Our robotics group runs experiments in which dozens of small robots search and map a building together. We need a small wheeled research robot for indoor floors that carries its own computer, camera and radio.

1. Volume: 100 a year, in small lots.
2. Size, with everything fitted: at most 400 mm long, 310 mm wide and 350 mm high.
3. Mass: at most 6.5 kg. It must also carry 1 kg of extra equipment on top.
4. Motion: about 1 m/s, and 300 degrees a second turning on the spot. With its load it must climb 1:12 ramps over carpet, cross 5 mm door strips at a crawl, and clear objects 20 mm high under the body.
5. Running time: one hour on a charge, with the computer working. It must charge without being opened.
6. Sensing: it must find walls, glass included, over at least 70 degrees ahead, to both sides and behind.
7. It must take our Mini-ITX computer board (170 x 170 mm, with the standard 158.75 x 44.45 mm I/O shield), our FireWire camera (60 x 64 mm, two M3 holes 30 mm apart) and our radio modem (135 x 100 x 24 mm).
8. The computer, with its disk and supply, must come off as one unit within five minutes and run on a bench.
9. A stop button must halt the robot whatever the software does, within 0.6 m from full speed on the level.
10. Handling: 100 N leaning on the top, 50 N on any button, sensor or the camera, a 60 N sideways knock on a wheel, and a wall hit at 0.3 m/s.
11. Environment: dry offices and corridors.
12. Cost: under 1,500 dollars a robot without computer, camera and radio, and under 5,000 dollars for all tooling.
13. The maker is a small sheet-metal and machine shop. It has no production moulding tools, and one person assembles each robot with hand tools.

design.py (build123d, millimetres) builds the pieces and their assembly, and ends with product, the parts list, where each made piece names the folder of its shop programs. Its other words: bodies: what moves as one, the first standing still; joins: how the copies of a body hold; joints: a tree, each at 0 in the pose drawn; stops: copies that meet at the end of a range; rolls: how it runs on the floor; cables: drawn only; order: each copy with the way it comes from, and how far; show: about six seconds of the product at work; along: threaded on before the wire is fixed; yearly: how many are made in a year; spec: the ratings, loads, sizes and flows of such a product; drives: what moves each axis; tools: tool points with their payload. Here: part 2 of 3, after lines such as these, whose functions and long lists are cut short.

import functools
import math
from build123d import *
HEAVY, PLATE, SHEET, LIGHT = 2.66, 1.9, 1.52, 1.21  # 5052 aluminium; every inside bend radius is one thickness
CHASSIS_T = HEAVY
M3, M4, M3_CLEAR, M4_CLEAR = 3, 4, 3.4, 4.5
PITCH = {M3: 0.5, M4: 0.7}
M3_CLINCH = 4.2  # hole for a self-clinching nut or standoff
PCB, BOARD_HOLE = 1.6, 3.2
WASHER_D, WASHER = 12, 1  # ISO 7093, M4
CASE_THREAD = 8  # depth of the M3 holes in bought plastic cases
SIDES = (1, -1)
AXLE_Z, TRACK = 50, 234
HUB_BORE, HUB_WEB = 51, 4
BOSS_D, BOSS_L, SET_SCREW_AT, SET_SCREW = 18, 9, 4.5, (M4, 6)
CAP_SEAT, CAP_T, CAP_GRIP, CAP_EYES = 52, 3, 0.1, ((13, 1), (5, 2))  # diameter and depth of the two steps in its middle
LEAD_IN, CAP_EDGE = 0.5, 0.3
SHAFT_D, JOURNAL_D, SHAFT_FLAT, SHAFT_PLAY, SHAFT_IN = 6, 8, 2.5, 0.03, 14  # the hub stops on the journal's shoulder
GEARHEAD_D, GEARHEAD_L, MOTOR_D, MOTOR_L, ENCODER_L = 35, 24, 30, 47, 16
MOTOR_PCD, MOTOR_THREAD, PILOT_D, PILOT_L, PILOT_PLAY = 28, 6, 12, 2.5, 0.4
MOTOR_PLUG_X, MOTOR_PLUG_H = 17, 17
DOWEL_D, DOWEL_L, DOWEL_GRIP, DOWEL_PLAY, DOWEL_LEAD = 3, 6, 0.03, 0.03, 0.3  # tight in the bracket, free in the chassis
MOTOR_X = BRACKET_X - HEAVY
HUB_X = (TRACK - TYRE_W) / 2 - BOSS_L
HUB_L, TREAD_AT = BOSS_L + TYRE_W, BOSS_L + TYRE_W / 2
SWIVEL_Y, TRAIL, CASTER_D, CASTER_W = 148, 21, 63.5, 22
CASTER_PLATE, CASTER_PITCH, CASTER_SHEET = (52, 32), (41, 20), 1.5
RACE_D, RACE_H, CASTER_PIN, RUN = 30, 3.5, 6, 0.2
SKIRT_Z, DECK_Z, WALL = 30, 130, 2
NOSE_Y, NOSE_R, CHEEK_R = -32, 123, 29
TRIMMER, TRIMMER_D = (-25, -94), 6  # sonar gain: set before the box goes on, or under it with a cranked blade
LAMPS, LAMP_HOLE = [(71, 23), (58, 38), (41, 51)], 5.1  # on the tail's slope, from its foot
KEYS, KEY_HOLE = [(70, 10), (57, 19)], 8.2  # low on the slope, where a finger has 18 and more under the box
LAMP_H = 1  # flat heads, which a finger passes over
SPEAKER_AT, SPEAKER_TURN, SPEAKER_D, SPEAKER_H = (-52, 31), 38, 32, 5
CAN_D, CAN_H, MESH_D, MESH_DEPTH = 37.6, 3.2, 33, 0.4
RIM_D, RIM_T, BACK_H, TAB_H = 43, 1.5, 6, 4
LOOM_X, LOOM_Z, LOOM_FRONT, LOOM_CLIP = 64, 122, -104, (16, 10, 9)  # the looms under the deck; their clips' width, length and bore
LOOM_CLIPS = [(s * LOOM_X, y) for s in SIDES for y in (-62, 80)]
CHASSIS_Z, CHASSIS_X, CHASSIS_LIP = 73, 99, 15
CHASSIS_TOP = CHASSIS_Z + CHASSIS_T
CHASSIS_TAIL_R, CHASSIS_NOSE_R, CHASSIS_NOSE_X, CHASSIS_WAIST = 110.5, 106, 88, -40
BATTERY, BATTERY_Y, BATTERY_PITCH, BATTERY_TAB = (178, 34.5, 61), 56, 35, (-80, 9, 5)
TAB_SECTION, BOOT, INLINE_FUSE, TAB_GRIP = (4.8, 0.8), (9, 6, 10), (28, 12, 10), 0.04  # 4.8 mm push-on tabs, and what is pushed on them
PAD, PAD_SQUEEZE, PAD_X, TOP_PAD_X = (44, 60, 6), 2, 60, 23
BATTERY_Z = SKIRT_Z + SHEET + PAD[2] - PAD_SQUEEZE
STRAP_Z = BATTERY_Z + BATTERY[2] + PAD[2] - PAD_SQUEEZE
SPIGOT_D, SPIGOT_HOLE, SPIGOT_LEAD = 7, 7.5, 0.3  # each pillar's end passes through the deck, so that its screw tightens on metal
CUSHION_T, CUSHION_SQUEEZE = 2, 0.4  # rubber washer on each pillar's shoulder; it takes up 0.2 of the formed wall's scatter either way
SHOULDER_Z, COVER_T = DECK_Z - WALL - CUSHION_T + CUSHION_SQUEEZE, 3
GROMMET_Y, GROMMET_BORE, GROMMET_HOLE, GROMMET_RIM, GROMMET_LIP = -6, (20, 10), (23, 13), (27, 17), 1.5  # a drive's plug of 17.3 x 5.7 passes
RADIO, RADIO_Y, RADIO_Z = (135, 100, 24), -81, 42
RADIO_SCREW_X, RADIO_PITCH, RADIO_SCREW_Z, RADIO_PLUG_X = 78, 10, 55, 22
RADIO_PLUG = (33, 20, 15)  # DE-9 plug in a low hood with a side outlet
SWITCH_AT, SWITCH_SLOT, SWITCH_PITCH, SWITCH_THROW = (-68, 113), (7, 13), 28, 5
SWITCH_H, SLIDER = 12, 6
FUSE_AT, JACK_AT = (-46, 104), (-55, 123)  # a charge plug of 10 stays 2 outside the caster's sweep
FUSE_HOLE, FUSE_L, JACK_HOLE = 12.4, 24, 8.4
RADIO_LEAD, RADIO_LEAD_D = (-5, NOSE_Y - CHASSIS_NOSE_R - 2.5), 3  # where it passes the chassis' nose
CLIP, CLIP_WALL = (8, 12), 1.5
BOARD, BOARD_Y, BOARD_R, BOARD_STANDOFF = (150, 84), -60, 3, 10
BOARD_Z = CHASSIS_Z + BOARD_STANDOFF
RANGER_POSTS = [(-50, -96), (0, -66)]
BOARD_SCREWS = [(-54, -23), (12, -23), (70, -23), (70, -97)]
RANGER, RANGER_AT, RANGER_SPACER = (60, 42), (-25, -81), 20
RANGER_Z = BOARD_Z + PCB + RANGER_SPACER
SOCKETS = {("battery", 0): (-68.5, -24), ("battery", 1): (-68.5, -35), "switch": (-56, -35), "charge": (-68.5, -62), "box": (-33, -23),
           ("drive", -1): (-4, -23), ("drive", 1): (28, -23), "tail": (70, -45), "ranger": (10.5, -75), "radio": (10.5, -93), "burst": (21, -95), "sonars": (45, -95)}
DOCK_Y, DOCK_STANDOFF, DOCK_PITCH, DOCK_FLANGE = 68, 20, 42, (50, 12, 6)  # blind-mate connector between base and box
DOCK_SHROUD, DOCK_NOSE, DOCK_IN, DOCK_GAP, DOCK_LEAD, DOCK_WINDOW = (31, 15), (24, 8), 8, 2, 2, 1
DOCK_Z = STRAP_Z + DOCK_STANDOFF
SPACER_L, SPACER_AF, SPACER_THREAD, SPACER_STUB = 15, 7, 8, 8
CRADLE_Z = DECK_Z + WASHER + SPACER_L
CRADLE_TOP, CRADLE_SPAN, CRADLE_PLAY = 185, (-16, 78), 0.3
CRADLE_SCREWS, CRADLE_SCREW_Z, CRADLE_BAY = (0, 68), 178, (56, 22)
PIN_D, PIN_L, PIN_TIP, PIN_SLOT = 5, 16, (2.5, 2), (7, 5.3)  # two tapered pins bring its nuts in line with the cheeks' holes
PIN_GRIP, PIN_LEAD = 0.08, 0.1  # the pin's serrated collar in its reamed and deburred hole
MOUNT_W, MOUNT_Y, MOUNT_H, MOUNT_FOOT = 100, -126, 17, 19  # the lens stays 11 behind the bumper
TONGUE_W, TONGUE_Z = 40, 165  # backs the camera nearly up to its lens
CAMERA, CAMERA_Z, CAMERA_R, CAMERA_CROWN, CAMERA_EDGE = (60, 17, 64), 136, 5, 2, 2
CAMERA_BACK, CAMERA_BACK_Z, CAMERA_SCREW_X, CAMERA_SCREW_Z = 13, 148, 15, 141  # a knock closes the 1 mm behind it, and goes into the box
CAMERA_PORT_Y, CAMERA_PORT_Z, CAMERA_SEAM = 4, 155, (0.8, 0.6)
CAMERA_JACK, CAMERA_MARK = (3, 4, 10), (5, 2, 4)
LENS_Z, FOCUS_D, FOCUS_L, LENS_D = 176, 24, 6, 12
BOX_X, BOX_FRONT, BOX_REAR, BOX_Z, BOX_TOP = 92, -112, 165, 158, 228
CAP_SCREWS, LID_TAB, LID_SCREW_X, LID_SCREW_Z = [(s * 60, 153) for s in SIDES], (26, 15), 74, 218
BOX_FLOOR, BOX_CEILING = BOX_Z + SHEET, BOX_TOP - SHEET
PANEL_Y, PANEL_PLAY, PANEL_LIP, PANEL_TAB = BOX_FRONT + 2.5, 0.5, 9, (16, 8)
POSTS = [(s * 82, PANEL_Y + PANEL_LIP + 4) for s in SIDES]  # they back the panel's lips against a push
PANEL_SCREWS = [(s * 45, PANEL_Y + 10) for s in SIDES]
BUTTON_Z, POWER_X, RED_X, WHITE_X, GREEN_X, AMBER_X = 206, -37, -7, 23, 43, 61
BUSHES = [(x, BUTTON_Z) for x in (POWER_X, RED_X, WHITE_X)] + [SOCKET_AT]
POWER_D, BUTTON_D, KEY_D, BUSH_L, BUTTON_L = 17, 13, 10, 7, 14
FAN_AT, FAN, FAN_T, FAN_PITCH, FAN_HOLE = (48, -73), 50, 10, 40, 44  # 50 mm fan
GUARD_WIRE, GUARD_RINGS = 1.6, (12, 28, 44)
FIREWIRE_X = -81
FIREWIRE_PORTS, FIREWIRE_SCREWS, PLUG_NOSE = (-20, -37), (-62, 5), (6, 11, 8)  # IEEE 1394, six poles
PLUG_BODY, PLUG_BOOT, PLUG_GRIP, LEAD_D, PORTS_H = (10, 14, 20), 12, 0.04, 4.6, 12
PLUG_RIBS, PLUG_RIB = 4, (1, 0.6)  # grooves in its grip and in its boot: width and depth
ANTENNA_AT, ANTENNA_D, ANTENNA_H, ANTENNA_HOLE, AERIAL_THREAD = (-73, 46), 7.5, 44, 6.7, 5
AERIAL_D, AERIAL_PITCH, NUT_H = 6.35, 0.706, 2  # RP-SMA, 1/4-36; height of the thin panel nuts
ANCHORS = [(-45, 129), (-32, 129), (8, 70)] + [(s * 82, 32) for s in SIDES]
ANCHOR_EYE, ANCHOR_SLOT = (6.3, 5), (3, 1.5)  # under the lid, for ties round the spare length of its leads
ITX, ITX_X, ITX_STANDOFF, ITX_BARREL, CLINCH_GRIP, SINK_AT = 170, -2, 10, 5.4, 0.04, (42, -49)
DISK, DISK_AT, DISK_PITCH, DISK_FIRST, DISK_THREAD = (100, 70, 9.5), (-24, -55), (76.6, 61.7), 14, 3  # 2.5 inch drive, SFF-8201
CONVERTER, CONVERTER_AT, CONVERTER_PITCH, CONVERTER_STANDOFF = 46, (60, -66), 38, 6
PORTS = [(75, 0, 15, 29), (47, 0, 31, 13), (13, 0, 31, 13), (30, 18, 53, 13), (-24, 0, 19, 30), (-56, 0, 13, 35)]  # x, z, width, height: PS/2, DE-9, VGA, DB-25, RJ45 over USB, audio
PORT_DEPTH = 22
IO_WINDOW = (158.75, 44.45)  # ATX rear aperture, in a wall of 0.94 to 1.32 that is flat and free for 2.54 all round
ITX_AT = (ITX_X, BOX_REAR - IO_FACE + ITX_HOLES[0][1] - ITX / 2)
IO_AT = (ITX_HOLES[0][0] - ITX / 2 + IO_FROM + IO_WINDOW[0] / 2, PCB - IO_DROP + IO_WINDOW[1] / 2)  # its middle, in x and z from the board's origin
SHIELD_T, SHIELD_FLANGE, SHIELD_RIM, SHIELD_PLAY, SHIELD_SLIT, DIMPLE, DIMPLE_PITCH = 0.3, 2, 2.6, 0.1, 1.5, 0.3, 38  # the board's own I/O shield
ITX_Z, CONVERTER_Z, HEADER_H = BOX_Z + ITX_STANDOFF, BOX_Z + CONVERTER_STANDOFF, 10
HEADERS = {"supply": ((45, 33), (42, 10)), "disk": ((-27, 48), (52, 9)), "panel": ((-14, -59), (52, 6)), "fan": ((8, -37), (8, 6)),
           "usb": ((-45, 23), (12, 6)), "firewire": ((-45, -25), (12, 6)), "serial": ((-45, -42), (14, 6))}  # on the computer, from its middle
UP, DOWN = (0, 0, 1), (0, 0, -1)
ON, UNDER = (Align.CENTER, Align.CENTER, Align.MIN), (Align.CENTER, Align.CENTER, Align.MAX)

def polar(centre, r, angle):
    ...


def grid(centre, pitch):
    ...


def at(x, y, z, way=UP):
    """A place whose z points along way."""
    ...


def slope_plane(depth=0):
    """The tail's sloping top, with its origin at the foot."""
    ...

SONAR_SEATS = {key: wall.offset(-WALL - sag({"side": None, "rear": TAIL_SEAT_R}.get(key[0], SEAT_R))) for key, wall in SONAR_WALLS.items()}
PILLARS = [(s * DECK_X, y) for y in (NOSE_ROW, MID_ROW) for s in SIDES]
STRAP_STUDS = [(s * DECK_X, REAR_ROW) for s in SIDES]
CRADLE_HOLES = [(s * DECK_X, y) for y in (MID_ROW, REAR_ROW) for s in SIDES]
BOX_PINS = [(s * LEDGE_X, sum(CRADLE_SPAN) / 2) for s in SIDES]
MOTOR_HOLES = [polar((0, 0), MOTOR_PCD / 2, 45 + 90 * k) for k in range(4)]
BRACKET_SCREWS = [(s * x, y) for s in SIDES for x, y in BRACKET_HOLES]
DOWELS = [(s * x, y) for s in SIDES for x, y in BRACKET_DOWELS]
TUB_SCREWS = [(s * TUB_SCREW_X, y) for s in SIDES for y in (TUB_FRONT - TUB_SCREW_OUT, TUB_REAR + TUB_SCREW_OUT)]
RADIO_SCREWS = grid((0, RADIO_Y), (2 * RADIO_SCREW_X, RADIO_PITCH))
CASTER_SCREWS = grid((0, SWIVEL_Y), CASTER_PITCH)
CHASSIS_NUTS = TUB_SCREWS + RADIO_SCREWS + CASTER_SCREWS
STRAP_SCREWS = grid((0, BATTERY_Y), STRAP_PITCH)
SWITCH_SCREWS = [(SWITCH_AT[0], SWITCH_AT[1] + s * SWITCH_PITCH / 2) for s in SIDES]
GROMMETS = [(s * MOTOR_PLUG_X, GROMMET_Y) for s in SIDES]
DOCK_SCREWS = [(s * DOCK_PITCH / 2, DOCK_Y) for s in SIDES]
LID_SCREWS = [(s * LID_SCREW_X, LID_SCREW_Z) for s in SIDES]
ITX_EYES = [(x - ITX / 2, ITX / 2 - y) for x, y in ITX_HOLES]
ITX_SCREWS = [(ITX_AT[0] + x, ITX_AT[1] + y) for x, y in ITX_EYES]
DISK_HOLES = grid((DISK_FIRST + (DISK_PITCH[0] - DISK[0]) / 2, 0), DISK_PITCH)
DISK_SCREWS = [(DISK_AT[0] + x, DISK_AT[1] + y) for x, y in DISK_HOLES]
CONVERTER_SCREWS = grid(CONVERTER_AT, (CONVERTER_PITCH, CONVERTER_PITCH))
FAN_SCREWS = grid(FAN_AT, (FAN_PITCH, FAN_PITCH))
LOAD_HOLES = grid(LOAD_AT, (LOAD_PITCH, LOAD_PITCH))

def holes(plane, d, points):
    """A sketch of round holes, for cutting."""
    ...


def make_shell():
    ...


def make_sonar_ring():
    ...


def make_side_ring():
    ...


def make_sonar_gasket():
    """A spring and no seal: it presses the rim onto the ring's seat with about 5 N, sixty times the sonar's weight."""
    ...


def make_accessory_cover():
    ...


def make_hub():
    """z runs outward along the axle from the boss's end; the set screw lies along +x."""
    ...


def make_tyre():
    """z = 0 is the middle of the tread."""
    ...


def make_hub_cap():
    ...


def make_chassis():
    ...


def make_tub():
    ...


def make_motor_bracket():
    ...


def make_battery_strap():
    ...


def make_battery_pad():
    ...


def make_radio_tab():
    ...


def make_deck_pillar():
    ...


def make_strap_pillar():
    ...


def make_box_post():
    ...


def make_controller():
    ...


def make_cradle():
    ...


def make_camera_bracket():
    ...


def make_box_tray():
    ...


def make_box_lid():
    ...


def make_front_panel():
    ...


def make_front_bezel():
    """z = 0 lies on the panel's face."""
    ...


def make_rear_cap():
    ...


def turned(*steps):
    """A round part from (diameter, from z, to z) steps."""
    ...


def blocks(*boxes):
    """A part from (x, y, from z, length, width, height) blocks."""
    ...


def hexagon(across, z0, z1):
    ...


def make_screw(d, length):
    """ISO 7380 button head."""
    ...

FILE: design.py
def make_set_screw():
    with BuildPart() as screw:
        Cylinder(SET_SCREW[0] / 2, SET_SCREW[1], align=UNDER)
        chamfer(screw.edges().sort_by(Axis.Z)[0], 0.45)
        add(hexagon(2, -2, 0), mode=Mode.SUBTRACT)
    return screw.part


def bored(solid, d):
    with BuildPart() as part:
        add(solid)
        Hole(d / 2)
    return part.part


def make_nut(d, across, high):
    return bored(hexagon(across, 0, high), d)


def make_clinch_nut():
    return bored(turned((M3_CLINCH, -0.9, 0), (6.3, 0, 1.5)), M3)


def make_lock_nut():
    with BuildPart() as nut:
        add(hexagon(5.5, 0, 2.4))
        add(turned((5, 2.4, 4)))
        Hole(M3 / 2)
    return nut.part


def make_washer():
    return bored(turned((WASHER_D, 0, WASHER)), 4.3)


def make_cushion():
    return bored(turned((WASHER_D, 0, CUSHION_T)), SPIGOT_D)


def make_box_pin():
    """z = 0 is its flush head."""
    with BuildPart() as pin:
        add(turned((PIN_D + PIN_GRIP, 0, HEAVY), (PIN_D, HEAVY, PIN_L - PIN_TIP[1])))
        with Locations((0, 0, PIN_L)):
            Cone(PIN_D / 2, PIN_TIP[0] / 2, PIN_TIP[1], align=UNDER)
    return pin.part


def make_anchor():
    """z = 0 is the lid's underside, and the tie passes through along x."""
    with BuildPart() as anchor:
        add(turned((M3_CLINCH + CLINCH_GRIP, 0, SHEET), (ANCHOR_EYE[0], -ANCHOR_EYE[1], 0)))
        with Locations((0, 0, -ANCHOR_EYE[1] / 2)):
            Box(2 * ANCHOR_EYE[0], *ANCHOR_SLOT, mode=Mode.SUBTRACT)
    return anchor.part


def make_standoff(length, barrel=M3_CLINCH):
    return bored(turned((barrel, 0, length)), M3)


def make_stud(d, length):
    with BuildPart() as stud:
        Cylinder(d / 2, length, align=ON)
        chamfer(stud.edges().sort_by(Axis.Z)[-1], 0.12 * d)
    return stud.part


def make_dowel():
    with BuildPart() as dowel:
        Cylinder(DOWEL_D / 2, DOWEL_L, align=ON)
        chamfer(dowel.edges().filter_by(GeomType.CIRCLE), DOWEL_LEAD)
    return dowel.part


def make_spacer(d, across, length, stub):
    """Hexagon spacer, male below and female above."""
    with BuildPart() as spacer:
        add(hexagon(across, 0, length))
        Cylinder(d / 2, stub, align=UNDER)
        with Locations((0, 0, length)):
            Hole(d / 2, SPACER_THREAD)
    return spacer.part


def make_grommet():
    with BuildPart() as grommet:
        for size, z, high in ((GROMMET_RIM, -GROMMET_LIP, GROMMET_LIP), (GROMMET_HOLE, 0, CHASSIS_T), (GROMMET_RIM, CHASSIS_T, GROMMET_LIP)):
            with BuildSketch(Plane.XY.offset(z)):
                SlotOverall(*size)
                SlotOverall(*GROMMET_BORE, mode=Mode.SUBTRACT)
            extrude(amount=high)
    return grommet.part


def make_edge_clip():
    """Its jaws hold the chassis' edge, and the lead runs through its eye, which lies on z."""
    eye = RADIO_LEAD_D / 2 + CLIP_WALL
    with BuildPart() as clip:
        with Locations((0, -eye, -CLIP_WALL)):
            Box(*CLIP, CHASSIS_T + 2 * CLIP_WALL, align=(Align.CENTER, Align.MIN, Align.MIN))
        with Locations((0, NOSE_Y - CHASSIS_NOSE_R - RADIO_LEAD[1], 0)):
            Box(*CLIP, CHASSIS_T, align=(Align.CENTER, Align.MIN, Align.MIN), mode=Mode.SUBTRACT)
        Hole(RADIO_LEAD_D / 2)
    return clip.part


def make_loom_clip():
    """Its foot is stuck under the deck at z = 0; the loom is pushed up through the slit, and runs along y."""
    width, length, bore = LOOM_CLIP
    drop = DECK_Z - WALL - LOOM_Z
    with BuildPart() as clip:
        with BuildSketch(Plane.XZ):
            Rectangle(width, drop - bore / 2, align=(Align.CENTER, Align.MAX))
            with Locations((0, -drop)):
                Circle(bore / 2 + 1)
                Circle(bore / 2, mode=Mode.SUBTRACT)
                Rectangle(1, bore, align=(Align.CENTER, Align.MAX), mode=Mode.SUBTRACT)
        extrude(amount=length / 2, both=True)
    return clip.part


def make_dock_socket():
    """z = 0 is the flange's underside. The shroud floats 1 mm in the flange, and its funnel leads the plug in."""
    top = BOX_Z - DOCK_GAP - DOCK_Z
    with BuildPart() as dock:
        Box(*DOCK_FLANGE[:2], DOCK_FLANGE[2] / 2, align=ON)
        add(blocks((0, 0, -HEADER_H, *DOCK_SHROUD, HEADER_H + top)))
        with Locations((0, 0, top)):
            Box(*(side + RUN for side in DOCK_NOSE), DOCK_IN + 1, align=UNDER, mode=Mode.SUBTRACT)
        chamfer(dock.faces().sort_by(Axis.Z)[-1].inner_wires()[0].edges(), DOCK_LEAD)
        extrude(holes(Plane.XY, M3_CLEAR, [(x, 0) for x, _ in DOCK_SCREWS]), DOCK_FLANGE[2], mode=Mode.SUBTRACT)
    return dock.part


def make_dock_plug():
    """z = 0 lies on the tray's floor; the leads leave the flange toward -y."""
    with BuildPart() as dock:
        Box(*DOCK_FLANGE, align=ON)
        Box(*DOCK_NOSE, SHEET + DOCK_GAP + DOCK_IN, align=UNDER)
        chamfer(dock.faces().sort_by(Axis.Z)[0].edges(), LEAD_IN)
        extrude(holes(Plane.XY, M3, [(x, 0) for x, _ in DOCK_SCREWS]), DOCK_FLANGE[2], mode=Mode.SUBTRACT)
    return dock.part


def push_on(size):
    """An insulated receptacle; z = 0 is the foot of the battery's tab."""
    with BuildPart() as receptacle:
        with Locations((-BOOT[0] / 2, 0, 0)):
            Box(*size, align=(Align.MIN, Align.CENTER, Align.MIN))
        fillet(receptacle.edges().filter_by(Axis.Z), 1)
        Box(TAB_SECTION[0], TAB_SECTION[1] - TAB_GRIP, BATTERY_TAB[2] + 1, align=ON, mode=Mode.SUBTRACT)
    return receptacle.part


def make_gearmotor():
    """z = 0 is the mounting face; the leads leave the block on +y."""
    tail = -GEARHEAD_L - MOTOR_L - ENCODER_L
    with BuildPart() as motor:
        add(turned((PILOT_D, 0, PILOT_L), (GEARHEAD_D, -GEARHEAD_L, 0), (MOTOR_D, tail + ENCODER_L, -GEARHEAD_L), (MOTOR_D - 2, tail, tail + ENCODER_L)))
        with Locations((0, MOTOR_PLUG_H - 3, MOTOR_PLUG_X - MOTOR_X)):
            Box(20, 6, 12)
        with Locations((0, 0, PILOT_L)):
            Hole(JOURNAL_D / 2, PILOT_L + SHAFT_IN)
        extrude(holes(Plane.XY, M3, MOTOR_HOLES), -MOTOR_THREAD, mode=Mode.SUBTRACT)
    return motor.part


def make_output_shaft():
    shoulder = HUB_X - MOTOR_X
    end = shoulder + BOSS_L + HUB_WEB
    with BuildPart() as shaft:
        add(turned((JOURNAL_D - SHAFT_PLAY, -SHAFT_IN, shoulder), (SHAFT_D - SHAFT_PLAY, shoulder, end)))
        chamfer(shaft.edges().sort_by(Axis.Z)[-1], 0.3)
        with Locations((SHAFT_FLAT, 0, shoulder + 1)):
            Box(SHAFT_D, SHAFT_D, end, align=(Align.MIN, Align.CENTER, Align.MIN), mode=Mode.SUBTRACT)
    return shaft.part


def make_caster_plate():
    """z = 0 is the plate's top; the kingpin is headed over under the fork."""
    race = -CASTER_SHEET - RACE_H
    with BuildPart() as plate:
        with BuildSketch():
            RectangleRounded(*CASTER_PLATE, 5)
            with GridLocations(*CASTER_PITCH, 2, 2):
                Circle(M3_CLEAR / 2, mode=Mode.SUBTRACT)
        extrude(amount=-CASTER_SHEET)
        add(turned((RACE_D - 4, race, -CASTER_SHEET), (CASTER_PIN, race - CASTER_SHEET - RUN, race), (CASTER_PIN + 4, race - CASTER_SHEET - 1.5, race - CASTER_SHEET - RUN)))  # the ball race is a plain disc
    return plate.part


def make_caster_fork():
    top, axle, inner = -CASTER_SHEET - RACE_H, CASTER_D / 2 - CHASSIS_Z, CASTER_W / 2 + RUN
    with BuildPart() as fork:
        with BuildSketch(Plane.YZ.offset(inner)):
            with Locations((TRAIL, axle)):
                Circle(9)
            Polygon((RACE_D / 2 - 2, top), (2 - RACE_D / 2, top), polar((TRAIL, axle), 9, 215), polar((TRAIL, axle), 9, 20), align=None)
        extrude(amount=CASTER_SHEET)
        with Locations(at(0, TRAIL, axle, (1, 0, 0))):
            add(turned((CASTER_PIN, 0, inner), (CASTER_PIN + 4, inner + CASTER_SHEET, inner + 2 * CASTER_SHEET)))
        mirror(about=Plane.YZ)
        with Locations((0, 0, top)):
            Box(2 * inner, RACE_D - 4, CASTER_SHEET, align=UNDER)
            Cylinder(RACE_D / 2, CASTER_SHEET, align=UNDER)
            Hole(CASTER_PIN / 2 + RUN / 2, 2 * CASTER_SHEET)
    return fork.part


def make_caster_wheel():
    with BuildPart() as wheel:
        Cylinder(CASTER_D / 2, CASTER_W)
        fillet(wheel.edges().filter_by(GeomType.CIRCLE), 4)
        Hole(CASTER_PIN / 2 + RUN / 2)
    return wheel.part


def make_battery():
    with BuildPart() as battery:
        Box(*BATTERY, align=ON)
        fillet(battery.edges().filter_by(Axis.Z), 2)
        add(blocks(*[(BATTERY_TAB[0], s * BATTERY_TAB[1], BATTERY[2], *TAB_SECTION, BATTERY_TAB[2]) for s in SIDES]))
    return battery.part


def make_sonar():
    """z = 0 is the rim's front, and the perforated cover looks along +z."""
    with BuildPart() as sonar:
        add(turned((CAN_D, -BACK_H, CAN_H), (RIM_D, -RIM_T, 0)))  # the cover's fine holes are left out
        chamfer(sonar.edges().filter_by(GeomType.CIRCLE).sort_by(Axis.Z)[-1], 1)
        with Locations((0, 0, CAN_H)):
            Hole(MESH_D / 2, MESH_DEPTH)
        add(blocks(*[(s * 2, 0, -BACK_H - TAB_H, 0.5, 2.8, TAB_H) for s in SIDES]))
    return sonar.part


def make_speaker():
    with BuildPart() as speaker:
        add(turned((SPEAKER_D, -SPEAKER_H / 2, 0), (SPEAKER_D / 2, -SPEAKER_H, 0)))
        Hole(SPEAKER_D / 2 - 1.5, 1)
    return speaker.part


def make_lamp(d, high, edge):
    with BuildPart() as lamp:
        add(turned((d + 0.8, 0, 1), (d, 1, high)))
        fillet(lamp.edges().sort_by(Axis.Z)[-1], edge)
        Box(3, 0.5, 4, align=UNDER)
    return lamp.part


def make_button(bush, head):
    """Panel push button: z = 0 is the panel's face, and a nut on its bush holds it."""
    with BuildPart() as button:
        add(turned((head, 0, 1.5), (head - 3, 1.5, 4), (bush, -BUSH_L, 0), (bush - 1.5, -BUTTON_L, -BUSH_L)))
        fillet(button.edges().filter_by(GeomType.CIRCLE).sort_by(Axis.Z)[-1], 1)
        add(blocks(*[(s * 1.5, 0, -BUTTON_L - TAB_H, 0.5, 2, TAB_H) for s in SIDES]))
    return button.part


def make_box_socket():
    """Put in from behind; z = 0 is the panel's face, where its nut sits. Its two contacts are sunk, and a key fixes the poles."""
    with BuildPart() as socket:
        add(turned((10, -SHEET, 4), (12, -SHEET - 7, -SHEET)))
        with Locations((0, 0, 4)):
            Hole(4, 8)
        add(turned((5.5, -4, 3)))
        add(blocks((0, 3.7, -4, 1.2, 1.2, 7)))
        extrude(holes(Plane.XY.offset(3), 1.1, [(s * 1.3, 0) for s in SIDES]), -6, mode=Mode.SUBTRACT)
    return socket.part


def make_jack():
    with BuildPart() as jack:
        add(turned((10, 0, 2), (8, -8, 0), (6.5, -13, -8)))
        with Locations((0, 0, 2)):
            Hole(5.5 / 2, 10)  # 5.5 x 2.1 barrel plug
        add(turned((2, -8, 1)))
    return jack.part


def make_fuse_holder():
    with BuildPart() as holder:
        Box(16, 16, 3, align=ON)
        add(turned((10, 3, 8), (12, -10, 0), (10, -FUSE_L, -10)))
        add(blocks((0, 0, 7, 12, 1.2, 1)), mode=Mode.SUBTRACT)
    return holder.part


def make_switch_case():
    with BuildPart() as case:
        add(blocks((0, 0, 0, 12, SWITCH_PITCH + 7, 2.5), (0, 0, 0, 12, 21, SWITCH_H)))
        add(blocks((0, 0, 0, SLIDER, SLIDER + SWITCH_THROW, 3), (0, 0, 1, SLIDER + 3, SLIDER + SWITCH_THROW, 2)), mode=Mode.SUBTRACT)
        extrude(holes(Plane.XY, M3, [(0, s * SWITCH_PITCH / 2) for s in SIDES]), 2.5, mode=Mode.SUBTRACT)
    return case.part


def make_switch_slider():
    return blocks((0, 0, -7, SLIDER - RUN, SLIDER, 10), (0, 0, 1, SLIDER + 3 - RUN, SLIDER, 2))


def make_radio():
    front = -RADIO[1] / 2
    with BuildPart() as radio:
        Box(*RADIO, align=ON)
        fillet(radio.edges().filter_by(Axis.Z), 4)
        add(blocks((RADIO_PLUG_X, front - RADIO_PLUG[1] / 2, (RADIO[2] - RADIO_PLUG[2]) / 2, *RADIO_PLUG), (RADIO_PLUG_X + 25, front - 3, RADIO[2] / 2 - 4, 9, 6, 8)))  # serial plug, which also brings the 12 V, and a spare supply socket
        for s in SIDES:
            extrude(holes(Plane.YZ.offset(s * RADIO[0] / 2), M3, [(k * RADIO_PITCH / 2, RADIO_SCREW_Z - RADIO_Z) for k in SIDES]), CASE_THREAD, dir=(-s, 0, 0), mode=Mode.SUBTRACT)
    return radio.part


def make_ranger():
    x, y = RANGER_AT
    with BuildPart() as ranger:
        add(blocks((x, y, 0, *RANGER, PCB), (x - 16, y + 9, PCB, 15, 15, 12), (x + 6, y + 2, PCB, 22, 7, 4), (x + 6, y + 13, PCB, 20, 7, 4), (*TRIMMER, PCB, 7, 7, 6),
                   (x + 25, y - 1, PCB, 6, 16, 7), (x + 25, y - 15, PCB, 6, 8, 7)))  # board, transformer, two chips, gain trimmer, two sockets
        extrude(holes(Plane.XY, BOARD_HOLE, RANGER_POSTS), PCB, mode=Mode.SUBTRACT)
    return ranger.part


def make_camera():
    """z = 0 is the floor of the case, y = 0 the face that meets the bracket."""
    width, depth, high = CAMERA
    lens = at(0, -depth, LENS_Z - CAMERA_Z, (0, -1, 0))
    with BuildPart() as camera:
        with BuildSketch(Plane.XZ) as front:
            with BuildLine():
                Polyline((width / 2, high - CAMERA_CROWN), (width / 2, 0), (-width / 2, 0), (-width / 2, high - CAMERA_CROWN))
                ThreePointArc((-width / 2, high - CAMERA_CROWN), (0, high), (width / 2, high - CAMERA_CROWN))
            make_face()
            fillet(front.vertices(), CAMERA_R)
        outline = front.sketch_local
        extrude(amount=depth)
        fillet(camera.faces().sort_by(Axis.Y)[0].edges(), CAMERA_EDGE)
        with BuildSketch(Plane.XZ):
            with Locations((0, CAMERA_BACK_Z - CAMERA_Z)):
                RectangleRounded(width, high - CAMERA_CROWN + CAMERA_Z - CAMERA_BACK_Z, CAMERA_R - 1, align=(Align.CENTER, Align.MIN))
        extrude(amount=-CAMERA_BACK)
        with Locations((0, 0, TONGUE_Z + 1 - CAMERA_Z)):  # recess for the bracket
            Box(TONGUE_W + 2, CAMERA_BACK, high, align=(Align.CENTER, Align.MIN, Align.MAX), mode=Mode.SUBTRACT)
        with BuildSketch(Plane.XZ.offset(depth / 2)):  # seam of the case's halves
            Rectangle(2 * width, 3 * high)
            add(offset(outline, -CAMERA_SEAM[1], mode=Mode.PRIVATE), mode=Mode.SUBTRACT)
        extrude(amount=CAMERA_SEAM[0], mode=Mode.SUBTRACT)
        with Locations(lens):
            Cone(FOCUS_D / 2, FOCUS_D / 2 - 1, FOCUS_L, align=ON)
            with Locations((0, FOCUS_D / 2 + 1, 0)):  # the focus ring's index
                Box(CAMERA_MARK[0], CAMERA_MARK[2], CAMERA_MARK[1], align=ON)
            Cylinder(LENS_D / 2, 2 * FOCUS_L, mode=Mode.SUBTRACT)
        extrude(holes(Plane.XZ, M3, [(s * CAMERA_SCREW_X, CAMERA_SCREW_Z - CAMERA_Z) for s in SIDES]), CASE_THREAD, mode=Mode.SUBTRACT)
        with Locations(*[(s * width / 2, CAMERA_PORT_Y, CAMERA_PORT_Z - CAMERA_Z) for s in SIDES]):
            Box(2 * PLUG_NOSE[2], PLUG_NOSE[1], PLUG_NOSE[0], mode=Mode.SUBTRACT)
        with Locations((width / 2, -depth / 2 - CAMERA_JACK[1] / 2 - 1, CAMERA_PORT_Z - CAMERA_Z)):  # window of the spare supply socket
            Box(2 * CAMERA_JACK[0], *CAMERA_JACK[1:], mode=Mode.SUBTRACT)
    return camera.part


def make_lens():
    with BuildPart() as lens:
        add(turned((LENS_D, -FOCUS_L, FOCUS_L - 1)))
        with Locations((0, 0, FOCUS_L - 1)):
            Cone(LENS_D / 4, LENS_D / 2 - 1, 2, align=UNDER, mode=Mode.SUBTRACT)
    return lens.part


def make_firewire_plug():
    """z = 0 is the shoulder; the nose points to -z."""
    with BuildPart() as plug:
        Box(*PLUG_BODY, align=ON)
        fillet(plug.edges().filter_by(Axis.Z), 3)
        root, tip = PLUG_BODY[0] / 2 - 0.5, LEAD_D / 2 + 0.7
        with Locations((0, 0, PLUG_BODY[2])):
            Cone(root, tip, PLUG_BOOT, align=ON)
        for share in [k / (PLUG_RIBS + 1) for k in range(1, PLUG_RIBS + 1)]:
            with Locations(*[(s * PLUG_BODY[0] / 2, 0, share * PLUG_BODY[2]) for s in SIDES]):
                Box(2 * PLUG_RIB[1], PLUG_BODY[1], PLUG_RIB[0], mode=Mode.SUBTRACT)
            with BuildSketch(Plane.XY.offset(PLUG_BODY[2] + share * PLUG_BOOT)):
                Circle(PLUG_BODY[0])
                Circle(root + share * (tip - root) - PLUG_RIB[1], mode=Mode.SUBTRACT)
            extrude(amount=PLUG_RIB[0] / 2, both=True, mode=Mode.SUBTRACT)
        Box(PLUG_NOSE[0] + PLUG_GRIP, *PLUG_NOSE[1:], align=UNDER)
    return plug.part


def make_firewire_ports():
    """Hangs under the lid; z = 0 is its top."""
    with BuildPart() as ports:
        add(blocks((2, sum(FIREWIRE_SCREWS) / 2, -PORTS_H, 18, FIREWIRE_SCREWS[1] - FIREWIRE_SCREWS[0] + 10, PORTS_H)))
        add(blocks(*[(0, y, SHEET - PLUG_NOSE[2], *PLUG_NOSE) for y in FIREWIRE_PORTS]), mode=Mode.SUBTRACT)
        extrude(holes(Plane.XY, M3, [(0, y) for y in FIREWIRE_SCREWS]), -CASE_THREAD, mode=Mode.SUBTRACT)
    return ports.part


def make_wireless():
    """Hangs under the lid by the nut on its aerial socket."""
    with BuildPart() as card:
        add(blocks((0, 17, -PORTS_H, 26, 50, PORTS_H)))
        add(turned((AERIAL_D, 0, SHEET + NUT_H + AERIAL_THREAD)))
    return card.part


def make_antenna():
    with BuildPart() as antenna:
        Cone(ANTENNA_D / 2 + 0.5, ANTENNA_D / 2 - 0.5, ANTENNA_H, align=ON)
        fillet(antenna.edges().sort_by(Axis.Z)[-1], 2)
        Cylinder(AERIAL_D / 2, AERIAL_THREAD + 1, align=ON, mode=Mode.SUBTRACT)
    return antenna.part


def make_fan():
    with BuildPart() as fan:
        with BuildSketch():
            RectangleRounded(FAN, FAN, 4)
            Circle(FAN / 2 - 1.5, mode=Mode.SUBTRACT)
            with GridLocations(FAN_PITCH, FAN_PITCH, 2, 2):
                Circle(M3_CLEAR / 2, mode=Mode.SUBTRACT)
        extrude(amount=FAN_T)
        Cylinder(FAN / 4, FAN_T - 1, align=ON)  # the rotor is drawn in one with the frame
        with PolarLocations(0, 2, 45, 180):
            Box(FAN - 1, 2, 1.5, align=ON)
        with PolarLocations(FAN / 3, 7), Locations((0, 0, FAN_T / 2 + 0.5)):
            Box(FAN / 5, FAN / 5, 0.8, rotation=(30, 0, 0))
    return fan.part


def make_fan_guard():
    """Wire rings on four legs that start at the inner ring, with an eye at each corner."""
    reach = FAN_PITCH / math.sqrt(2)
    with BuildPart() as guard:
        with PolarLocations(reach, 4, 45):
            Cylinder(M3_CLEAR / 2 + GUARD_WIRE, GUARD_WIRE, align=ON)
        with PolarLocations(GUARD_RINGS[0] / 2 - 1, 4, 45):
            Box(reach - GUARD_RINGS[0] / 2, GUARD_WIRE, GUARD_WIRE, align=(Align.MIN, Align.CENTER, Align.MIN))
        with Locations((0, 0, 1.25 * GUARD_WIRE)):
            for d in GUARD_RINGS:
                Torus(d / 2, GUARD_WIRE / 2)
        with PolarLocations(reach, 4, 45):
            Hole(M3_CLEAR / 2)
    return guard.part


def make_computer():
    """z = 0 is the board's underside."""
    face = BOX_REAR - ITX_AT[1]
    with BuildPart() as computer:
        add(blocks((0, 0, 0, ITX, ITX, PCB), (*SINK_AT, PCB, 50, 50, 4), (0, 0, PCB, 34, 34, 3),  # board and the two sinks' bases
                   (71.5, -10, PCB, 7, 136, 7), (71.5, -10, PCB, 3, 133, 32), (-74, 0, PCB, 9, 85, 15)))  # memory and PCI slot
        add(blocks(*[(SINK_AT[0] + 6 * k, SINK_AT[1], PCB, 2, 50, 24) for k in range(-4, 5)], *[(4 * k, 0, PCB, 2, 34, 14) for k in range(-4, 5)]))
        add(blocks(*[(*spot, PCB, *size, HEADER_H) for spot, size in HEADERS.values()]))
        add(blocks(*[(x, face - PORT_DEPTH / 2, PCB + z, w, PORT_DEPTH, h) for x, z, w, h in PORTS],
                   *[(x, face - PORT_DEPTH + 4, PCB, w, 8, z) for x, z, w, _ in PORTS if z]))
        add(blocks(*[(x, face, PCB + z + 2.5, w - 5, 12, h - 5) for x, z, w, h in PORTS]), mode=Mode.SUBTRACT)  # each socket's mouth is a plain pocket
        extrude(holes(Plane.XY, 4, ITX_EYES), PCB, mode=Mode.SUBTRACT)
    return computer.part


def make_port_shield():
    """In the computer's frame. Its rim is pushed through the aperture from inside, until the dimples spring out behind the wall."""
    wall = Plane.XZ.offset(ITX_AT[1] + LIGHT - BOX_REAR)
    rim = [side - 2 * SHIELD_PLAY for side in IO_WINDOW]
    with BuildPart() as shield:
        with BuildSketch(wall):
            with Locations(IO_AT):
                RectangleRounded(*(side + 2 * SHIELD_FLANGE for side in IO_WINDOW), 1)
            for x, z, w, h in PORTS:
                with Locations((x, PCB + z + h / 2)):
                    Rectangle(w + LEAD_IN, h + LEAD_IN, mode=Mode.SUBTRACT)
        extrude(amount=SHIELD_T)
        with BuildSketch(wall):
            with Locations(IO_AT):
                Rectangle(*rim)
                Rectangle(*(side - 2 * SHIELD_T for side in rim), mode=Mode.SUBTRACT)
                with GridLocations(DIMPLE_PITCH, 0, 5, 1):  # slits part the rim into tongues
                    Rectangle(SHIELD_SLIT, IO_WINDOW[1], mode=Mode.SUBTRACT)
        extrude(amount=-SHIELD_RIM)
        for s in SIDES:
            with Locations(*[at(IO_AT[0] + k * DIMPLE_PITCH, wall.origin.Y + (LIGHT + SHIELD_RIM) / 2, IO_AT[1] + s * rim[1] / 2, (0, 0, s)) for k in (-1.5, -0.5, 0.5, 1.5)]):
                Cone((SHIELD_RIM - LIGHT) / 2 - 0.05, 0.15, SHIELD_PLAY + DIMPLE, align=ON)
    return shield.part


def make_disk():
    with BuildPart() as disk:
        Box(*DISK, align=ON)
        extrude(holes(Plane.XY, M3, DISK_HOLES), DISK_THREAD, mode=Mode.SUBTRACT)
    return disk.part

def make_converter():
    with BuildPart() as converter:
        add(blocks((0, 0, 0, CONVERTER, CONVERTER, PCB), (-7, 6, PCB, 13, 13, 8), (8, 6, PCB, 13, 13, 8), (-8, -17, PCB, 10, 8, HEADER_H), (6, -10, PCB, 14, 20, HEADER_H)))
        with Locations(*[(x, 18, PCB) for x in (-9, 0, 9)]):
            Cylinder(4, 12, align=ON)
        extrude(holes(Plane.XY, BOARD_HOLE, grid((0, 0), (CONVERTER_PITCH, CONVERTER_PITCH))), PCB, mode=Mode.SUBTRACT)
    return converter.part


# ================================================================ assembly
FRONT, BACK = (0, -1, 0), (0, 1, 0)
AXLES = [at(s * HUB_X, 0, AXLE_Z, (s, 0, 0)) for s in SIDES]
MOTORS = [at(s * MOTOR_X, 0, AXLE_Z, (s, 0, 0)) for s in SIDES]
SWIVEL = Pos(0, SWIVEL_Y, CHASSIS_Z)
BATTERY_YS = [BATTERY_Y - s * BATTERY_PITCH / 2 for s in SIDES]
TABS = {(n, pole): (BATTERY_TAB[0], y + pole * BATTERY_TAB[1], BATTERY_Z + BATTERY[2]) for n, y in enumerate(BATTERY_YS) for pole in SIDES}
LAMP_SEATS = [slope_plane(WALL + 1) * Pos(*p) for p in LAMPS]
KEY_SEATS = [slope_plane() * Pos(*p) for p in KEYS]
SPEAKER_SEAT = slope_plane(WALL) * Pos(*SPEAKER_AT)
BUSH_SEATS = [at(x, PANEL_Y, z, FRONT) for x, z in BUSHES]
LED_SEATS = [at(x, PANEL_Y + SHEET + 1, BUTTON_Z, FRONT) for x in (GREEN_X, AMBER_X)]
LID_PLUG = Pos(FIREWIRE_X, FIREWIRE_PORTS[0], BOX_TOP)
CAMERA_PLUG = at(CAMERA[0] / 2, MOUNT_Y + CAMERA_PORT_Y, CAMERA_PORT_Z, (1, 0, 0)) * Rot(0, 0, 90)


def level(points, z, way=UP):
    return [at(x, y, z, way) for x, y in points]


if __name__ == "__main__":
    m3x4, m3x5, m3x6, m3x8, m3x10, m3x18 = (make_screw(M3, length) for length in (4, 5, 6, 8, 10, 18))
    m4x8, m4x10, clinch_nut = make_screw(M4, 8), make_screw(M4, 10), make_clinch_nut()
    motor_bracket, gearmotor, output_shaft, set_screw = make_motor_bracket(), make_gearmotor(), make_output_shaft(), make_set_screw()
    hub, tyre, hub_cap, battery, pad = make_hub(), make_tyre(), make_hub_cap(), make_battery(), make_battery_pad()
    sonar, gasket, curved_ring, side_ring, radio_tab = make_sonar(), make_sonar_gasket(), make_sonar_ring(), make_side_ring(), make_radio_tab()
    deck_pillar, strap_pillar, box_post, plug = make_deck_pillar(), make_strap_pillar(), make_box_post(), make_firewire_plug()
    lamp, led, key, button = make_lamp(5, 1 + WALL + LAMP_H, 0.3), make_lamp(3, 5.16, 1.35), make_button(8, KEY_D), make_button(10, BUTTON_D)
    nut8, nut10 = make_nut(8, 11, NUT_H), make_nut(10, 13, NUT_H)
    assembly = Compound(children=[
        Location() * make_chassis(),  # Chassis-1
        *[p * clinch_nut for p in level(CHASSIS_NUTS, CHASSIS_TOP)],  # Chassis nut
        *[p * clinch_nut for p in level(STRAP_SCREWS, CHASSIS_Z, DOWN)],  # Strap nut
        *[p * make_standoff(BOARD_STANDOFF) for p in level(RANGER_POSTS + BOARD_SCREWS, CHASSIS_Z)],  # Controller standoff
        *[p * make_grommet() for p in level(GROMMETS, CHASSIS_Z)],  # Chassis grommet
        *[p * deck_pillar for p in level(PILLARS, CHASSIS_TOP)],  # Deck pillar
        *[p * m4x10 for p in level(PILLARS, CHASSIS_Z, DOWN)],  # Pillar screw
        *[Rot(0, 0, turn) * motor_bracket for turn in (0, 180)],  # Motor bracket
        *[p * clinch_nut for p in level(BRACKET_SCREWS, CHASSIS_Z - HEAVY, DOWN)],  # Bracket nut
        *[p * make_dowel() for p in level(DOWELS, CHASSIS_Z - HEAVY)],  # Bracket dowel
        *[p * m3x8 for p in level(BRACKET_SCREWS, CHASSIS_TOP)],  # Bracket screw
        *[p * gearmotor for p in MOTORS],  # Gearmotor
        *[p * output_shaft for p in MOTORS],  # Output shaft
        *[p * Pos(x, y, HEAVY) * m3x6 for p in MOTORS for x, y in MOTOR_HOLES],  # Motor screw
        *[p * hub for p in AXLES],  # Hub
        *[p * Pos(0, 0, TREAD_AT) * tyre for p in AXLES],  # Tyre
        *[p * Pos(0, 0, HUB_L - CAP_T) * hub_cap for p in AXLES],  # Hub cap
        *[p * at(SHAFT_FLAT + SET_SCREW[1], 0, SET_SCREW_AT, (1, 0, 0)) * set_screw for p in AXLES],  # Set screw
        SWIVEL * make_caster_plate(),  # Caster plate-1
        SWIVEL * make_caster_fork(),  # Caster fork-1
        at(0, SWIVEL_Y + TRAIL, CASTER_D / 2, (1, 0, 0)) * make_caster_wheel(),  # Caster wheel-1
        *[p * m3x6 for p in level(CASTER_SCREWS, CHASSIS_Z - CASTER_SHEET, DOWN)],  # Caster screw
        Location() * make_tub(),  # Tub-1
        *[p * m3x6 for p in level(TUB_SCREWS, CHASSIS_Z - SHEET, DOWN)],  # Tub screw
        *[Pos(s * x, BATTERY_Y, z) * pad for x, z in ((PAD_X, SKIRT_Z + SHEET), (TOP_PAD_X, STRAP_Z - PAD[2])) for s in SIDES],  # Battery pad
        *[Pos(0, y, BATTERY_Z) * battery for y in BATTERY_YS],  # Battery
        *[Pos(*TABS[n, 1]) * push_on(INLINE_FUSE) for n in (0, 1)],  # Battery fuse
        *[Pos(*TABS[n, -1]) * push_on(BOOT) for n in (0, 1)],  # Battery terminal
        Location() * make_battery_strap(),  # Battery strap-1
        *[p * make_stud(M4, 10) for p in level(STRAP_STUDS, STRAP_Z)],  # Strap stud
        *[p * m3x8 for p in level(STRAP_SCREWS, CHASSIS_TOP + PLATE)],  # Strap screw
        *[p * strap_pillar for p in level(STRAP_STUDS, STRAP_Z + PLATE)],  # Strap pillar
        *[p * make_standoff(DOCK_STANDOFF) for p in level(DOCK_SCREWS, STRAP_Z)],  # Dock standoff
        Pos(0, DOCK_Y, DOCK_Z) * make_dock_socket(),  # Dock socket-1
        *[p * m3x8 for p in level(DOCK_SCREWS, DOCK_Z + DOCK_FLANGE[2] / 2)],  # Dock screw
        Pos(*SWITCH_AT, CHASSIS_TOP) * make_switch_case(),  # Power switch-1
        Pos(SWITCH_AT[0], SWITCH_AT[1] - SWITCH_THROW / 2, CHASSIS_TOP) * make_switch_slider(),  # Switch slider-1
        *[p * m3x5 for p in level(SWITCH_SCREWS, CHASSIS_Z, DOWN)],  # Switch screw
        at(*FUSE_AT, CHASSIS_Z, DOWN) * make_fuse_holder(),  # Fuse holder-1
        Pos(*FUSE_AT, CHASSIS_TOP) * make_nut(12, 15, NUT_H),  # Fuse nut-1
        at(*JACK_AT, CHASSIS_Z, DOWN) * make_jack(),  # Charge socket-1
        Pos(*JACK_AT, CHASSIS_TOP) * nut8,  # Charge nut-1
        Pos(0, RADIO_Y, RADIO_Z) * make_radio(),  # Radio modem-1
        *[Location((0, RADIO_Y, 0), (0, 0, turn)) * radio_tab for turn in (0, 180)],  # Radio tab
        *[at(s * (RADIO[0] / 2 + SHEET), RADIO_Y + k * RADIO_PITCH / 2, RADIO_SCREW_Z, (s, 0, 0)) * m3x8 for s in SIDES for k in SIDES],  # Radio screw
        *[p * m3x6 for p in level(RADIO_SCREWS, CHASSIS_Z - SHEET, DOWN)],  # Tab screw
        Pos(*RADIO_LEAD, CHASSIS_Z) * make_edge_clip(),  # Edge clip-1
        Pos(0, 0, BOARD_Z) * make_controller(),  # Controller-1
        *[p * m3x6 for p in level(BOARD_SCREWS, BOARD_Z + PCB)],  # Controller screw
        *[p * make_spacer(M3, 5.5, RANGER_SPACER, 6) for p in level(RANGER_POSTS, BOARD_Z + PCB)],  # Ranger spacer
        Pos(0, 0, RANGER_Z) * make_ranger(),  # Ranging module-1
        *[p * m3x6 for p in level(RANGER_POSTS, RANGER_Z + PCB)],  # Ranger screw
        *[p * make_cushion() for p in level(PILLARS + STRAP_STUDS, SHOULDER_Z)],  # Deck cushion
        Location() * make_shell(),  # Shell-1
        *[seat * sonar for seat in SONAR_SEATS.values()],  # Sonar
        *[seat * gasket for seat in SONAR_SEATS.values()],  # Sonar gasket
        *[seat * curved_ring for (name, _), seat in SONAR_SEATS.items() if name != "side"],  # Sonar ring
        *[SONAR_SEATS["side", s] * side_ring for s in SIDES],  # Side sonar ring
        *[p * make_loom_clip() for p in level(LOOM_CLIPS, DECK_Z - WALL)],  # Loom clip
        SPEAKER_SEAT * make_speaker(),  # Speaker-1
        LAMP_SEATS[0] * lamp,  # Power lamp-1
        LAMP_SEATS[1] * lamp,  # Status lamp-1
        LAMP_SEATS[2] * lamp,  # Battery lamp-1
        KEY_SEATS[0] * key,  # Reset button-1
        KEY_SEATS[1] * key,  # Motors button-1
        *[seat * Pos(0, 0, -WALL - NUT_H) * nut8 for seat in KEY_SEATS],  # Tail nut
        Pos(0, 0, DECK_Z) * make_accessory_cover(),  # Accessory cover-1
        *[p * make_washer() for p in level(CRADLE_HOLES[:2], DECK_Z) + level(CRADLE_HOLES[2:], DECK_Z + COVER_T)],  # Deck washer
        *[p * make_spacer(M4, SPACER_AF, SPACER_L, SPACER_STUB) for p in level(CRADLE_HOLES[:2], DECK_Z + WASHER)],  # Front spacer
        *[p * make_spacer(M4, SPACER_AF, SPACER_L - COVER_T, SPACER_STUB) for p in level(CRADLE_HOLES[2:], DECK_Z + COVER_T + WASHER)],  # Rear spacer
        Location() * make_cradle(),  # Cradle-1
        *[p * make_box_pin() for p in level(BOX_PINS, CRADLE_Z)],  # Box pin
        *[p * m4x8 for p in level(CRADLE_HOLES, CRADLE_Z + HEAVY)],  # Cradle screw
        Location() * make_camera_bracket(),  # Camera bracket-1
        *[p * m4x10 for p in level(PILLARS[:2], DECK_Z + PLATE)],  # Deck screw
        Pos(0, MOUNT_Y, CAMERA_Z) * make_camera(),  # Camera-1
        at(0, MOUNT_Y - CAMERA[1], LENS_Z, FRONT) * make_lens(),  # Lens-1
        *[at(s * CAMERA_SCREW_X, MOUNT_Y + PLATE, CAMERA_SCREW_Z, BACK) * m3x8 for s in SIDES],  # Camera screw
        Location() * make_box_tray(),  # Box tray-1
        *[at(s * (BOX_X - SHEET), y, CRADLE_SCREW_Z, (-s, 0, 0)) * clinch_nut for s in SIDES for y in CRADLE_SCREWS],  # Tray nut
        *[at(s * (BOX_X + CRADLE_PLAY + HEAVY), y, CRADLE_SCREW_Z, (s, 0, 0)) * m3x8 for s in SIDES for y in CRADLE_SCREWS],  # Side screw
        Pos(0, DOCK_Y, BOX_FLOOR) * make_dock_plug(),  # Dock plug-1
        *[p * m3x6 for p in level(DOCK_SCREWS, BOX_Z, DOWN)],  # Plug screw
        *[p * make_standoff(ITX_STANDOFF, ITX_BARREL + CLINCH_GRIP) for p in level(ITX_SCREWS, BOX_Z)],  # Computer standoff
        Pos(*ITX_AT, ITX_Z) * make_computer(),  # Computer-1
        *[p * m3x6 for p in level(ITX_SCREWS, ITX_Z + PCB)],  # Computer screw
        *[p * make_standoff(CONVERTER_STANDOFF) for p in level(CONVERTER_SCREWS, BOX_Z)],  # Converter standoff
        Pos(*CONVERTER_AT, CONVERTER_Z) * make_converter(),  # Converter-1
        *[p * m3x6 for p in level(CONVERTER_SCREWS, CONVERTER_Z + PCB)],  # Converter screw
        Pos(*DISK_AT, BOX_FLOOR) * make_disk(),  # Disk-1
        *[p * m3x4 for p in level(DISK_SCREWS, BOX_Z, DOWN)],  # Disk screw
        Location() * make_front_panel(),  # Front panel-1
        at(0, PANEL_Y, (BOX_Z + BOX_TOP) / 2, FRONT) * make_front_bezel(),  # Front bezel-1
        *[p * clinch_nut for p in level(PANEL_SCREWS, BOX_FLOOR + SHEET)],  # Panel nut
        *[p * m3x6 for p in level(PANEL_SCREWS, BOX_Z, DOWN)],  # Panel screw
        BUSH_SEATS[0] * make_button(10, POWER_D),  # Black button-1
        BUSH_SEATS[1] * button,  # Red button-1
        BUSH_SEATS[2] * button,  # White button-1
        *[seat * Pos(0, 0, -SHEET - NUT_H) * nut10 for seat in BUSH_SEATS[:3]],  # Button nut
        BUSH_SEATS[3] * make_box_socket(),  # Bench socket-1
        BUSH_SEATS[3] * nut10,  # Socket nut-1
        LED_SEATS[0] * led,  # Green lamp-1
        LED_SEATS[1] * led,  # Amber lamp-1
        Location() * make_box_lid(),  # Box lid-1
        *[p * make_stud(M3, 10) for p in level(POSTS, BOX_TOP, DOWN)],  # Lid stud
        *[p * make_anchor() for p in level(ANCHORS, BOX_CEILING)],  # Lid anchor
        *[p * clinch_nut for p in level(LOAD_HOLES, BOX_CEILING, DOWN)],  # Load nut
        *[p * box_post for p in level(POSTS, BOX_FLOOR)],  # Box post
        *[p * m3x10 for p in level(POSTS, BOX_Z, DOWN)],  # Post screw
        Pos(*FAN_AT, BOX_CEILING - FAN_T) * make_fan(),  # Fan-1
        Pos(*FAN_AT, BOX_TOP) * make_fan_guard(),  # Fan guard-1
        *[p * m3x18 for p in level(FAN_SCREWS, BOX_TOP + GUARD_WIRE)],  # Fan screw
        *[p * make_lock_nut() for p in level(FAN_SCREWS, BOX_CEILING - FAN_T, DOWN)],  # Fan nut
        Pos(FIREWIRE_X, 0, BOX_CEILING) * make_firewire_ports(),  # FireWire adapter-1
        *[Pos(FIREWIRE_X, y, BOX_TOP) * m3x8 for y in FIREWIRE_SCREWS],  # Adapter screw
        *[p * plug for p in (LID_PLUG, CAMERA_PLUG)],  # FireWire plug
        Pos(*ANTENNA_AT, BOX_CEILING) * make_wireless(),  # Wireless card-1
        Pos(*ANTENNA_AT, BOX_TOP) * make_nut(AERIAL_D, 8, NUT_H),  # Aerial nut-1
        Pos(*ANTENNA_AT, BOX_TOP + NUT_H) * make_antenna(),  # Antenna-1
        Location() * make_rear_cap(),  # Rear cap-1
        Pos(*ITX_AT, ITX_Z) * make_port_shield(),  # Port shield-1
        *[p * clinch_nut for p in level(CAP_SCREWS, BOX_FLOOR) + [at(x, BOX_REAR - LIGHT - SHEET, z, FRONT) for x, z in LID_SCREWS]],  # Cap nut
        *[p * m3x6 for p in level(CAP_SCREWS, BOX_Z - LIGHT, DOWN) + [at(x, BOX_REAR, z, BACK) for x, z in LID_SCREWS]],  # Cap screw
    ])


# ================================================================ wiring
def lead(d, finish, *route):
    """A cable that runs straight from corner to corner, with bends of a little over three diameters."""
    spots = [Vector(p) for p in route]
    ways = [(b - a).normalized() for a, b in zip(spots, spots[1:])]
    through = [(spots[0], ways[0])]
    for corner, before, after in zip(spots[1:], ways, ways[1:]):
        radius, half = 3.25 * d, math.radians(before.get_angle(after)) / 2
        crown = corner + (after - before).normalized() * radius * (1 / math.cos(half) - 1)
        through += [(corner - before * radius * math.tan(half), before), (crown, (before + after).normalized()), (corner + after * radius * math.tan(half), after)]
    return {"d": d, "finish": finish, "through": [["frame", list(p), list(way)] for p, way in through + [(spots[-1], ways[-1])]]}


def over(start, end, z):
    """Up from one terminal, across at height z, and down onto the other."""
    return start, (*start[:2], z), (*end[:2], z), end


def socket(name, dx=0, dy=0):
    return SOCKETS[name][0] + dx, SOCKETS[name][1] + dy, BOARD_Z + PCB


def header(name, dx=0):
    return ITX_AT[0] + HEADERS[name][0][0] + dx, ITX_AT[1] + HEADERS[name][0][1], ITX_Z + PCB + HEADER_H


def terminal(number, pole):
    """Where a battery's lead leaves its receptacle; the plus lead has passed its fuse by then."""
    x, y, z = TABS[number, pole]
    return x + (INLINE_FUSE[0] - BOOT[0]) * (pole > 0), y, z + BOOT[2]


def behind(seat, start, run):
    """A terminal on the back of a part, and the first corner of its lead."""
    return [(seat * Pos(0, 0, -depth)).position for depth in (start, start + run)]


def onto(end, z):
    return (*end[:2], z), end


def from_dock(x, rise_x, z):
    """From the dock's plug, forward under the computer, and up in front of it."""
    low = BOX_FLOOR + DOCK_FLANGE[2] / 2
    return (x, DOCK_Y - DOCK_FLANGE[1] / 2, low), (x, DOCK_Y - 14, low), (rise_x, 4, low), (rise_x, RISE_Y, low), (rise_x, RISE_Y, z)


def branch(seat, start, run, *corners):
    """A lead from the back of a part in the shell, up to the looms' level and on to its loom."""
    first = behind(seat, start, run)
    return *first, (first[1].X, first[1].Y, LOOM_Z), *[(x, y, LOOM_Z) for x, y in corners]


RED, BLACK, GREY, CREAM = "red plastic", "black plastic", "grey plastic", "#e9e4d4 plastic"
FUSE_TOP, JACK_TOP, SWITCH_TOP = CHASSIS_Z + FUSE_L, CHASSIS_Z + 13, CHASSIS_TOP + SWITCH_H
CONVERTER_IN, CONVERTER_OUT = [(CONVERTER_AT[0] + x, CONVERTER_AT[1] + y, CONVERTER_Z + PCB + HEADER_H) for x, y in ((-8, -17), (6, -10))]
DISK_END, RISE_Y = (DISK_AT[0] - DISK[0] / 2, DISK_AT[1], BOX_FLOOR + DISK[2] / 2), -22
SONAR_X, TAIL_X = LOOM_X + 1.8, LOOM_X - 2.4  # the two looms lie side by side in the left clips
SONAR_LOOM = [(-LOOM_X, 100, LOOM_Z), (-LOOM_X, LOOM_FRONT, LOOM_Z), (SONAR_X, LOOM_FRONT, LOOM_Z), (SONAR_X, -22, LOOM_Z),
              (-22, -22, 117), (-22, -56, 117), (SOCKETS["sonars"][0], -56, 114), *onto(socket("sonars"), 112)]
TAIL_LOOM = [(TAIL_X, 96, LOOM_Z), (TAIL_X, 44, LOOM_Z), (-20, 44, 118), (-20, 12, 116), (SOCKETS["tail"][0], 12, 112), *onto(socket("tail"), 110)]
SONAR_WAYS = {("inner", -1): (14, (-18, LOOM_FRONT)), ("inner", 1): (14, (18, LOOM_FRONT)), ("outer", -1): (7, (-59, -99)), ("outer", 1): (7, (61, -99)),
              ("side", -1): (7, (-LOOM_X, -76)), ("side", 1): (7, (SONAR_X, -76)),
              ("rear", -1): (7, (-LOOM_X, 100)), ("rear", 1): (7, (SONAR_X + 12, 122), (SONAR_X + 12, 98), (SONAR_X, 92), (SONAR_X, -38))}  # run, then corners
ARCH = [(-69, -20, 285), (-44, -21, 303), (2, -24, 314), (56, -29, 300), (107, -39, 254), (132, -57, 200), (126, -74, 175),
        (118, -98, 158), (103, -119, 149), (76, -128, 144), (55, -120, 139), (48, -99, 137), (62, -78, 138), (90, -70, 145), (112, -84, 152), (108, -110, 156), (86, -121, 155)]
TIE_AT, TIE_R, TIE_D = (116, -97, 156), 6, 1.5  # a cable tie closes the lead's loop


def firewire_lead():
    spots = [(LID_PLUG * Pos(0, 0, PLUG_BODY[2] + PLUG_BOOT)).position, *map(Vector, ARCH), (CAMERA_PLUG * Pos(0, 0, PLUG_BODY[2] + PLUG_BOOT)).position]
    ways = [Vector(UP), *(((b - a).normalized() + (c - b).normalized()).normalized() for a, b, c in zip(spots, spots[1:], spots[2:])), Vector(-1, 0, 0)]
    return {"d": LEAD_D, "finish": CREAM, "through": [["frame", list(p), list(way)] for p, way in zip(spots, ways)]}


def loop_tie():
    return {"d": TIE_D, "finish": CREAM, "through": [["frame", list(Vector(TIE_AT) + Vector(TIE_R, 0, 0).rotate(Axis.Y, turn)), list(Vector(DOWN).rotate(Axis.Y, turn))] for turn in range(0, 361, 90)]}


def copies(name, count, first=1):
    return [f"{name}-{k}" for k in range(first, first + count)]


def put(names, way=UP, travel=30):
    return {"put": [names] if isinstance(names, str) else names, "from": list(way), "travel": travel}


def thread(d, pitch, start, end, male=False):
    return {"male": male, "d": d, "pitch": pitch, "from": list(start), "to": list(end)}


def axial(d, pitch, z0, z1, male=False):
    return thread(d, pitch, (0, 0, z0), (0, 0, z1), male)


def bought(name, finish, grams, *threads, **more):
    return {"bought": name, "finish": finish, "grams": grams, **({"threads": list(threads)} if threads else {}), **more}


def made(folder, material, finish, *threads):
    return {"folder": folder, "material": material, "finish": finish, **({"threads": list(threads)} if threads else {})}


def both_ends(across, length, d, depth):
    return axial(d, PITCH[d], 0, depth), axial(d, PITCH[d], length, length - depth)


def hex_spacer(d, length, stub, grams):
    return bought(f"hexagon spacer M{d} x {length}, male-female, nickel-plated brass", "nickel", grams, axial(d, PITCH[d], 0, -stub, True), axial(d, PITCH[d], length, length - SPACER_THREAD), material="brass")


def push_button(bush, pitch, kind, finish):
    return bought(f"panel push button M{bush}, {kind}, 24 V 1 A", finish, 4, axial(bush, pitch, 0, -BUSH_L, True))


def panel_nut(d, pitch):
    return bought(f"panel nut M{d}x{pitch}", "nickel", 1, axial(d, pitch, 0, NUT_H), material="brass")


def drive_steps(n, side):
    out, back = (side, 0, 0), (-side, 0, 0)
    return [{"group": f"wheel {n}", "steps": [put(f"Hub-{n}"), put(f"Tyre-{n}", out), put(f"Hub cap-{n}", out)]},  # the tyre is moulded on, not pushed on
            {"group": f"drive {n}", "steps": [put(f"Motor bracket-{n}"), put(copies("Bracket nut", 4, 4 * n - 3), DOWN, 60), put(copies("Bracket dowel", 2, 2 * n - 1)),
                                              put([f"Gearmotor-{n}", f"Output shaft-{n}"], back, 60), put(copies("Motor screw", 4, 4 * n - 3), out), put(f"@wheel {n}", out), put(f"Set screw-{n}", (0, side, 0), 60)]},
            put(f"@drive {n}", DOWN, 60), put(copies("Bracket screw", 4, 4 * n - 3))]


ALUMINIUM, BAR = "aluminium 5052-H32", "aluminium 6061-T6"
GEARMOTOR = "DC gear motor 12 V 10 W, 19.5:1, 190 rpm, with 128-line quadrature encoder, output in two ball bearings for 120 N radial at 12 mm and 100 N axial"
CASTER, SWITCH = "swivel caster 63 x 22, plate 52 x 32, rubber wheel", "slide switch 30 V 13 A, panel mounting"
TAIL_LAMP = "LED 5 mm, flat top, 2 V 20 mA"
SCREWS = {"M3x4": ["Disk"], "M3x5": ["Switch"], "M3x6": ["Motor", "Caster", "Tub", "Tab", "Controller", "Ranger", "Computer", "Converter", "Panel", "Plug", "Cap"],
          "M3x8": ["Bracket", "Strap", "Radio", "Camera", "Side", "Adapter", "Dock"], "M3x10": ["Post"], "M3x18": ["Fan"], "M4x8": ["Cradle"], "M4x10": ["Pillar", "Deck"]}
SLOPE_UP, SLOPE_DOWN = slope_plane().z_dir, -slope_plane().z_dir
RINGS = copies("Sonar ring", 6) + copies("Side sonar ring", 2)
TAIL_LAMPS, BOX_BUTTONS = ["Power lamp-1", "Status lamp-1", "Battery lamp-1"], ["Black button-1", "Red button-1", "White button-1"]

product = {
    "name": "Centibot swarm research robot",
    "yearly": 100,
    "pieces": {
        "Shell": made("shell", "PC", "#8e1420 plastic"),
        "Sonar ring": made("sonar_ring", "ABS", BLACK),
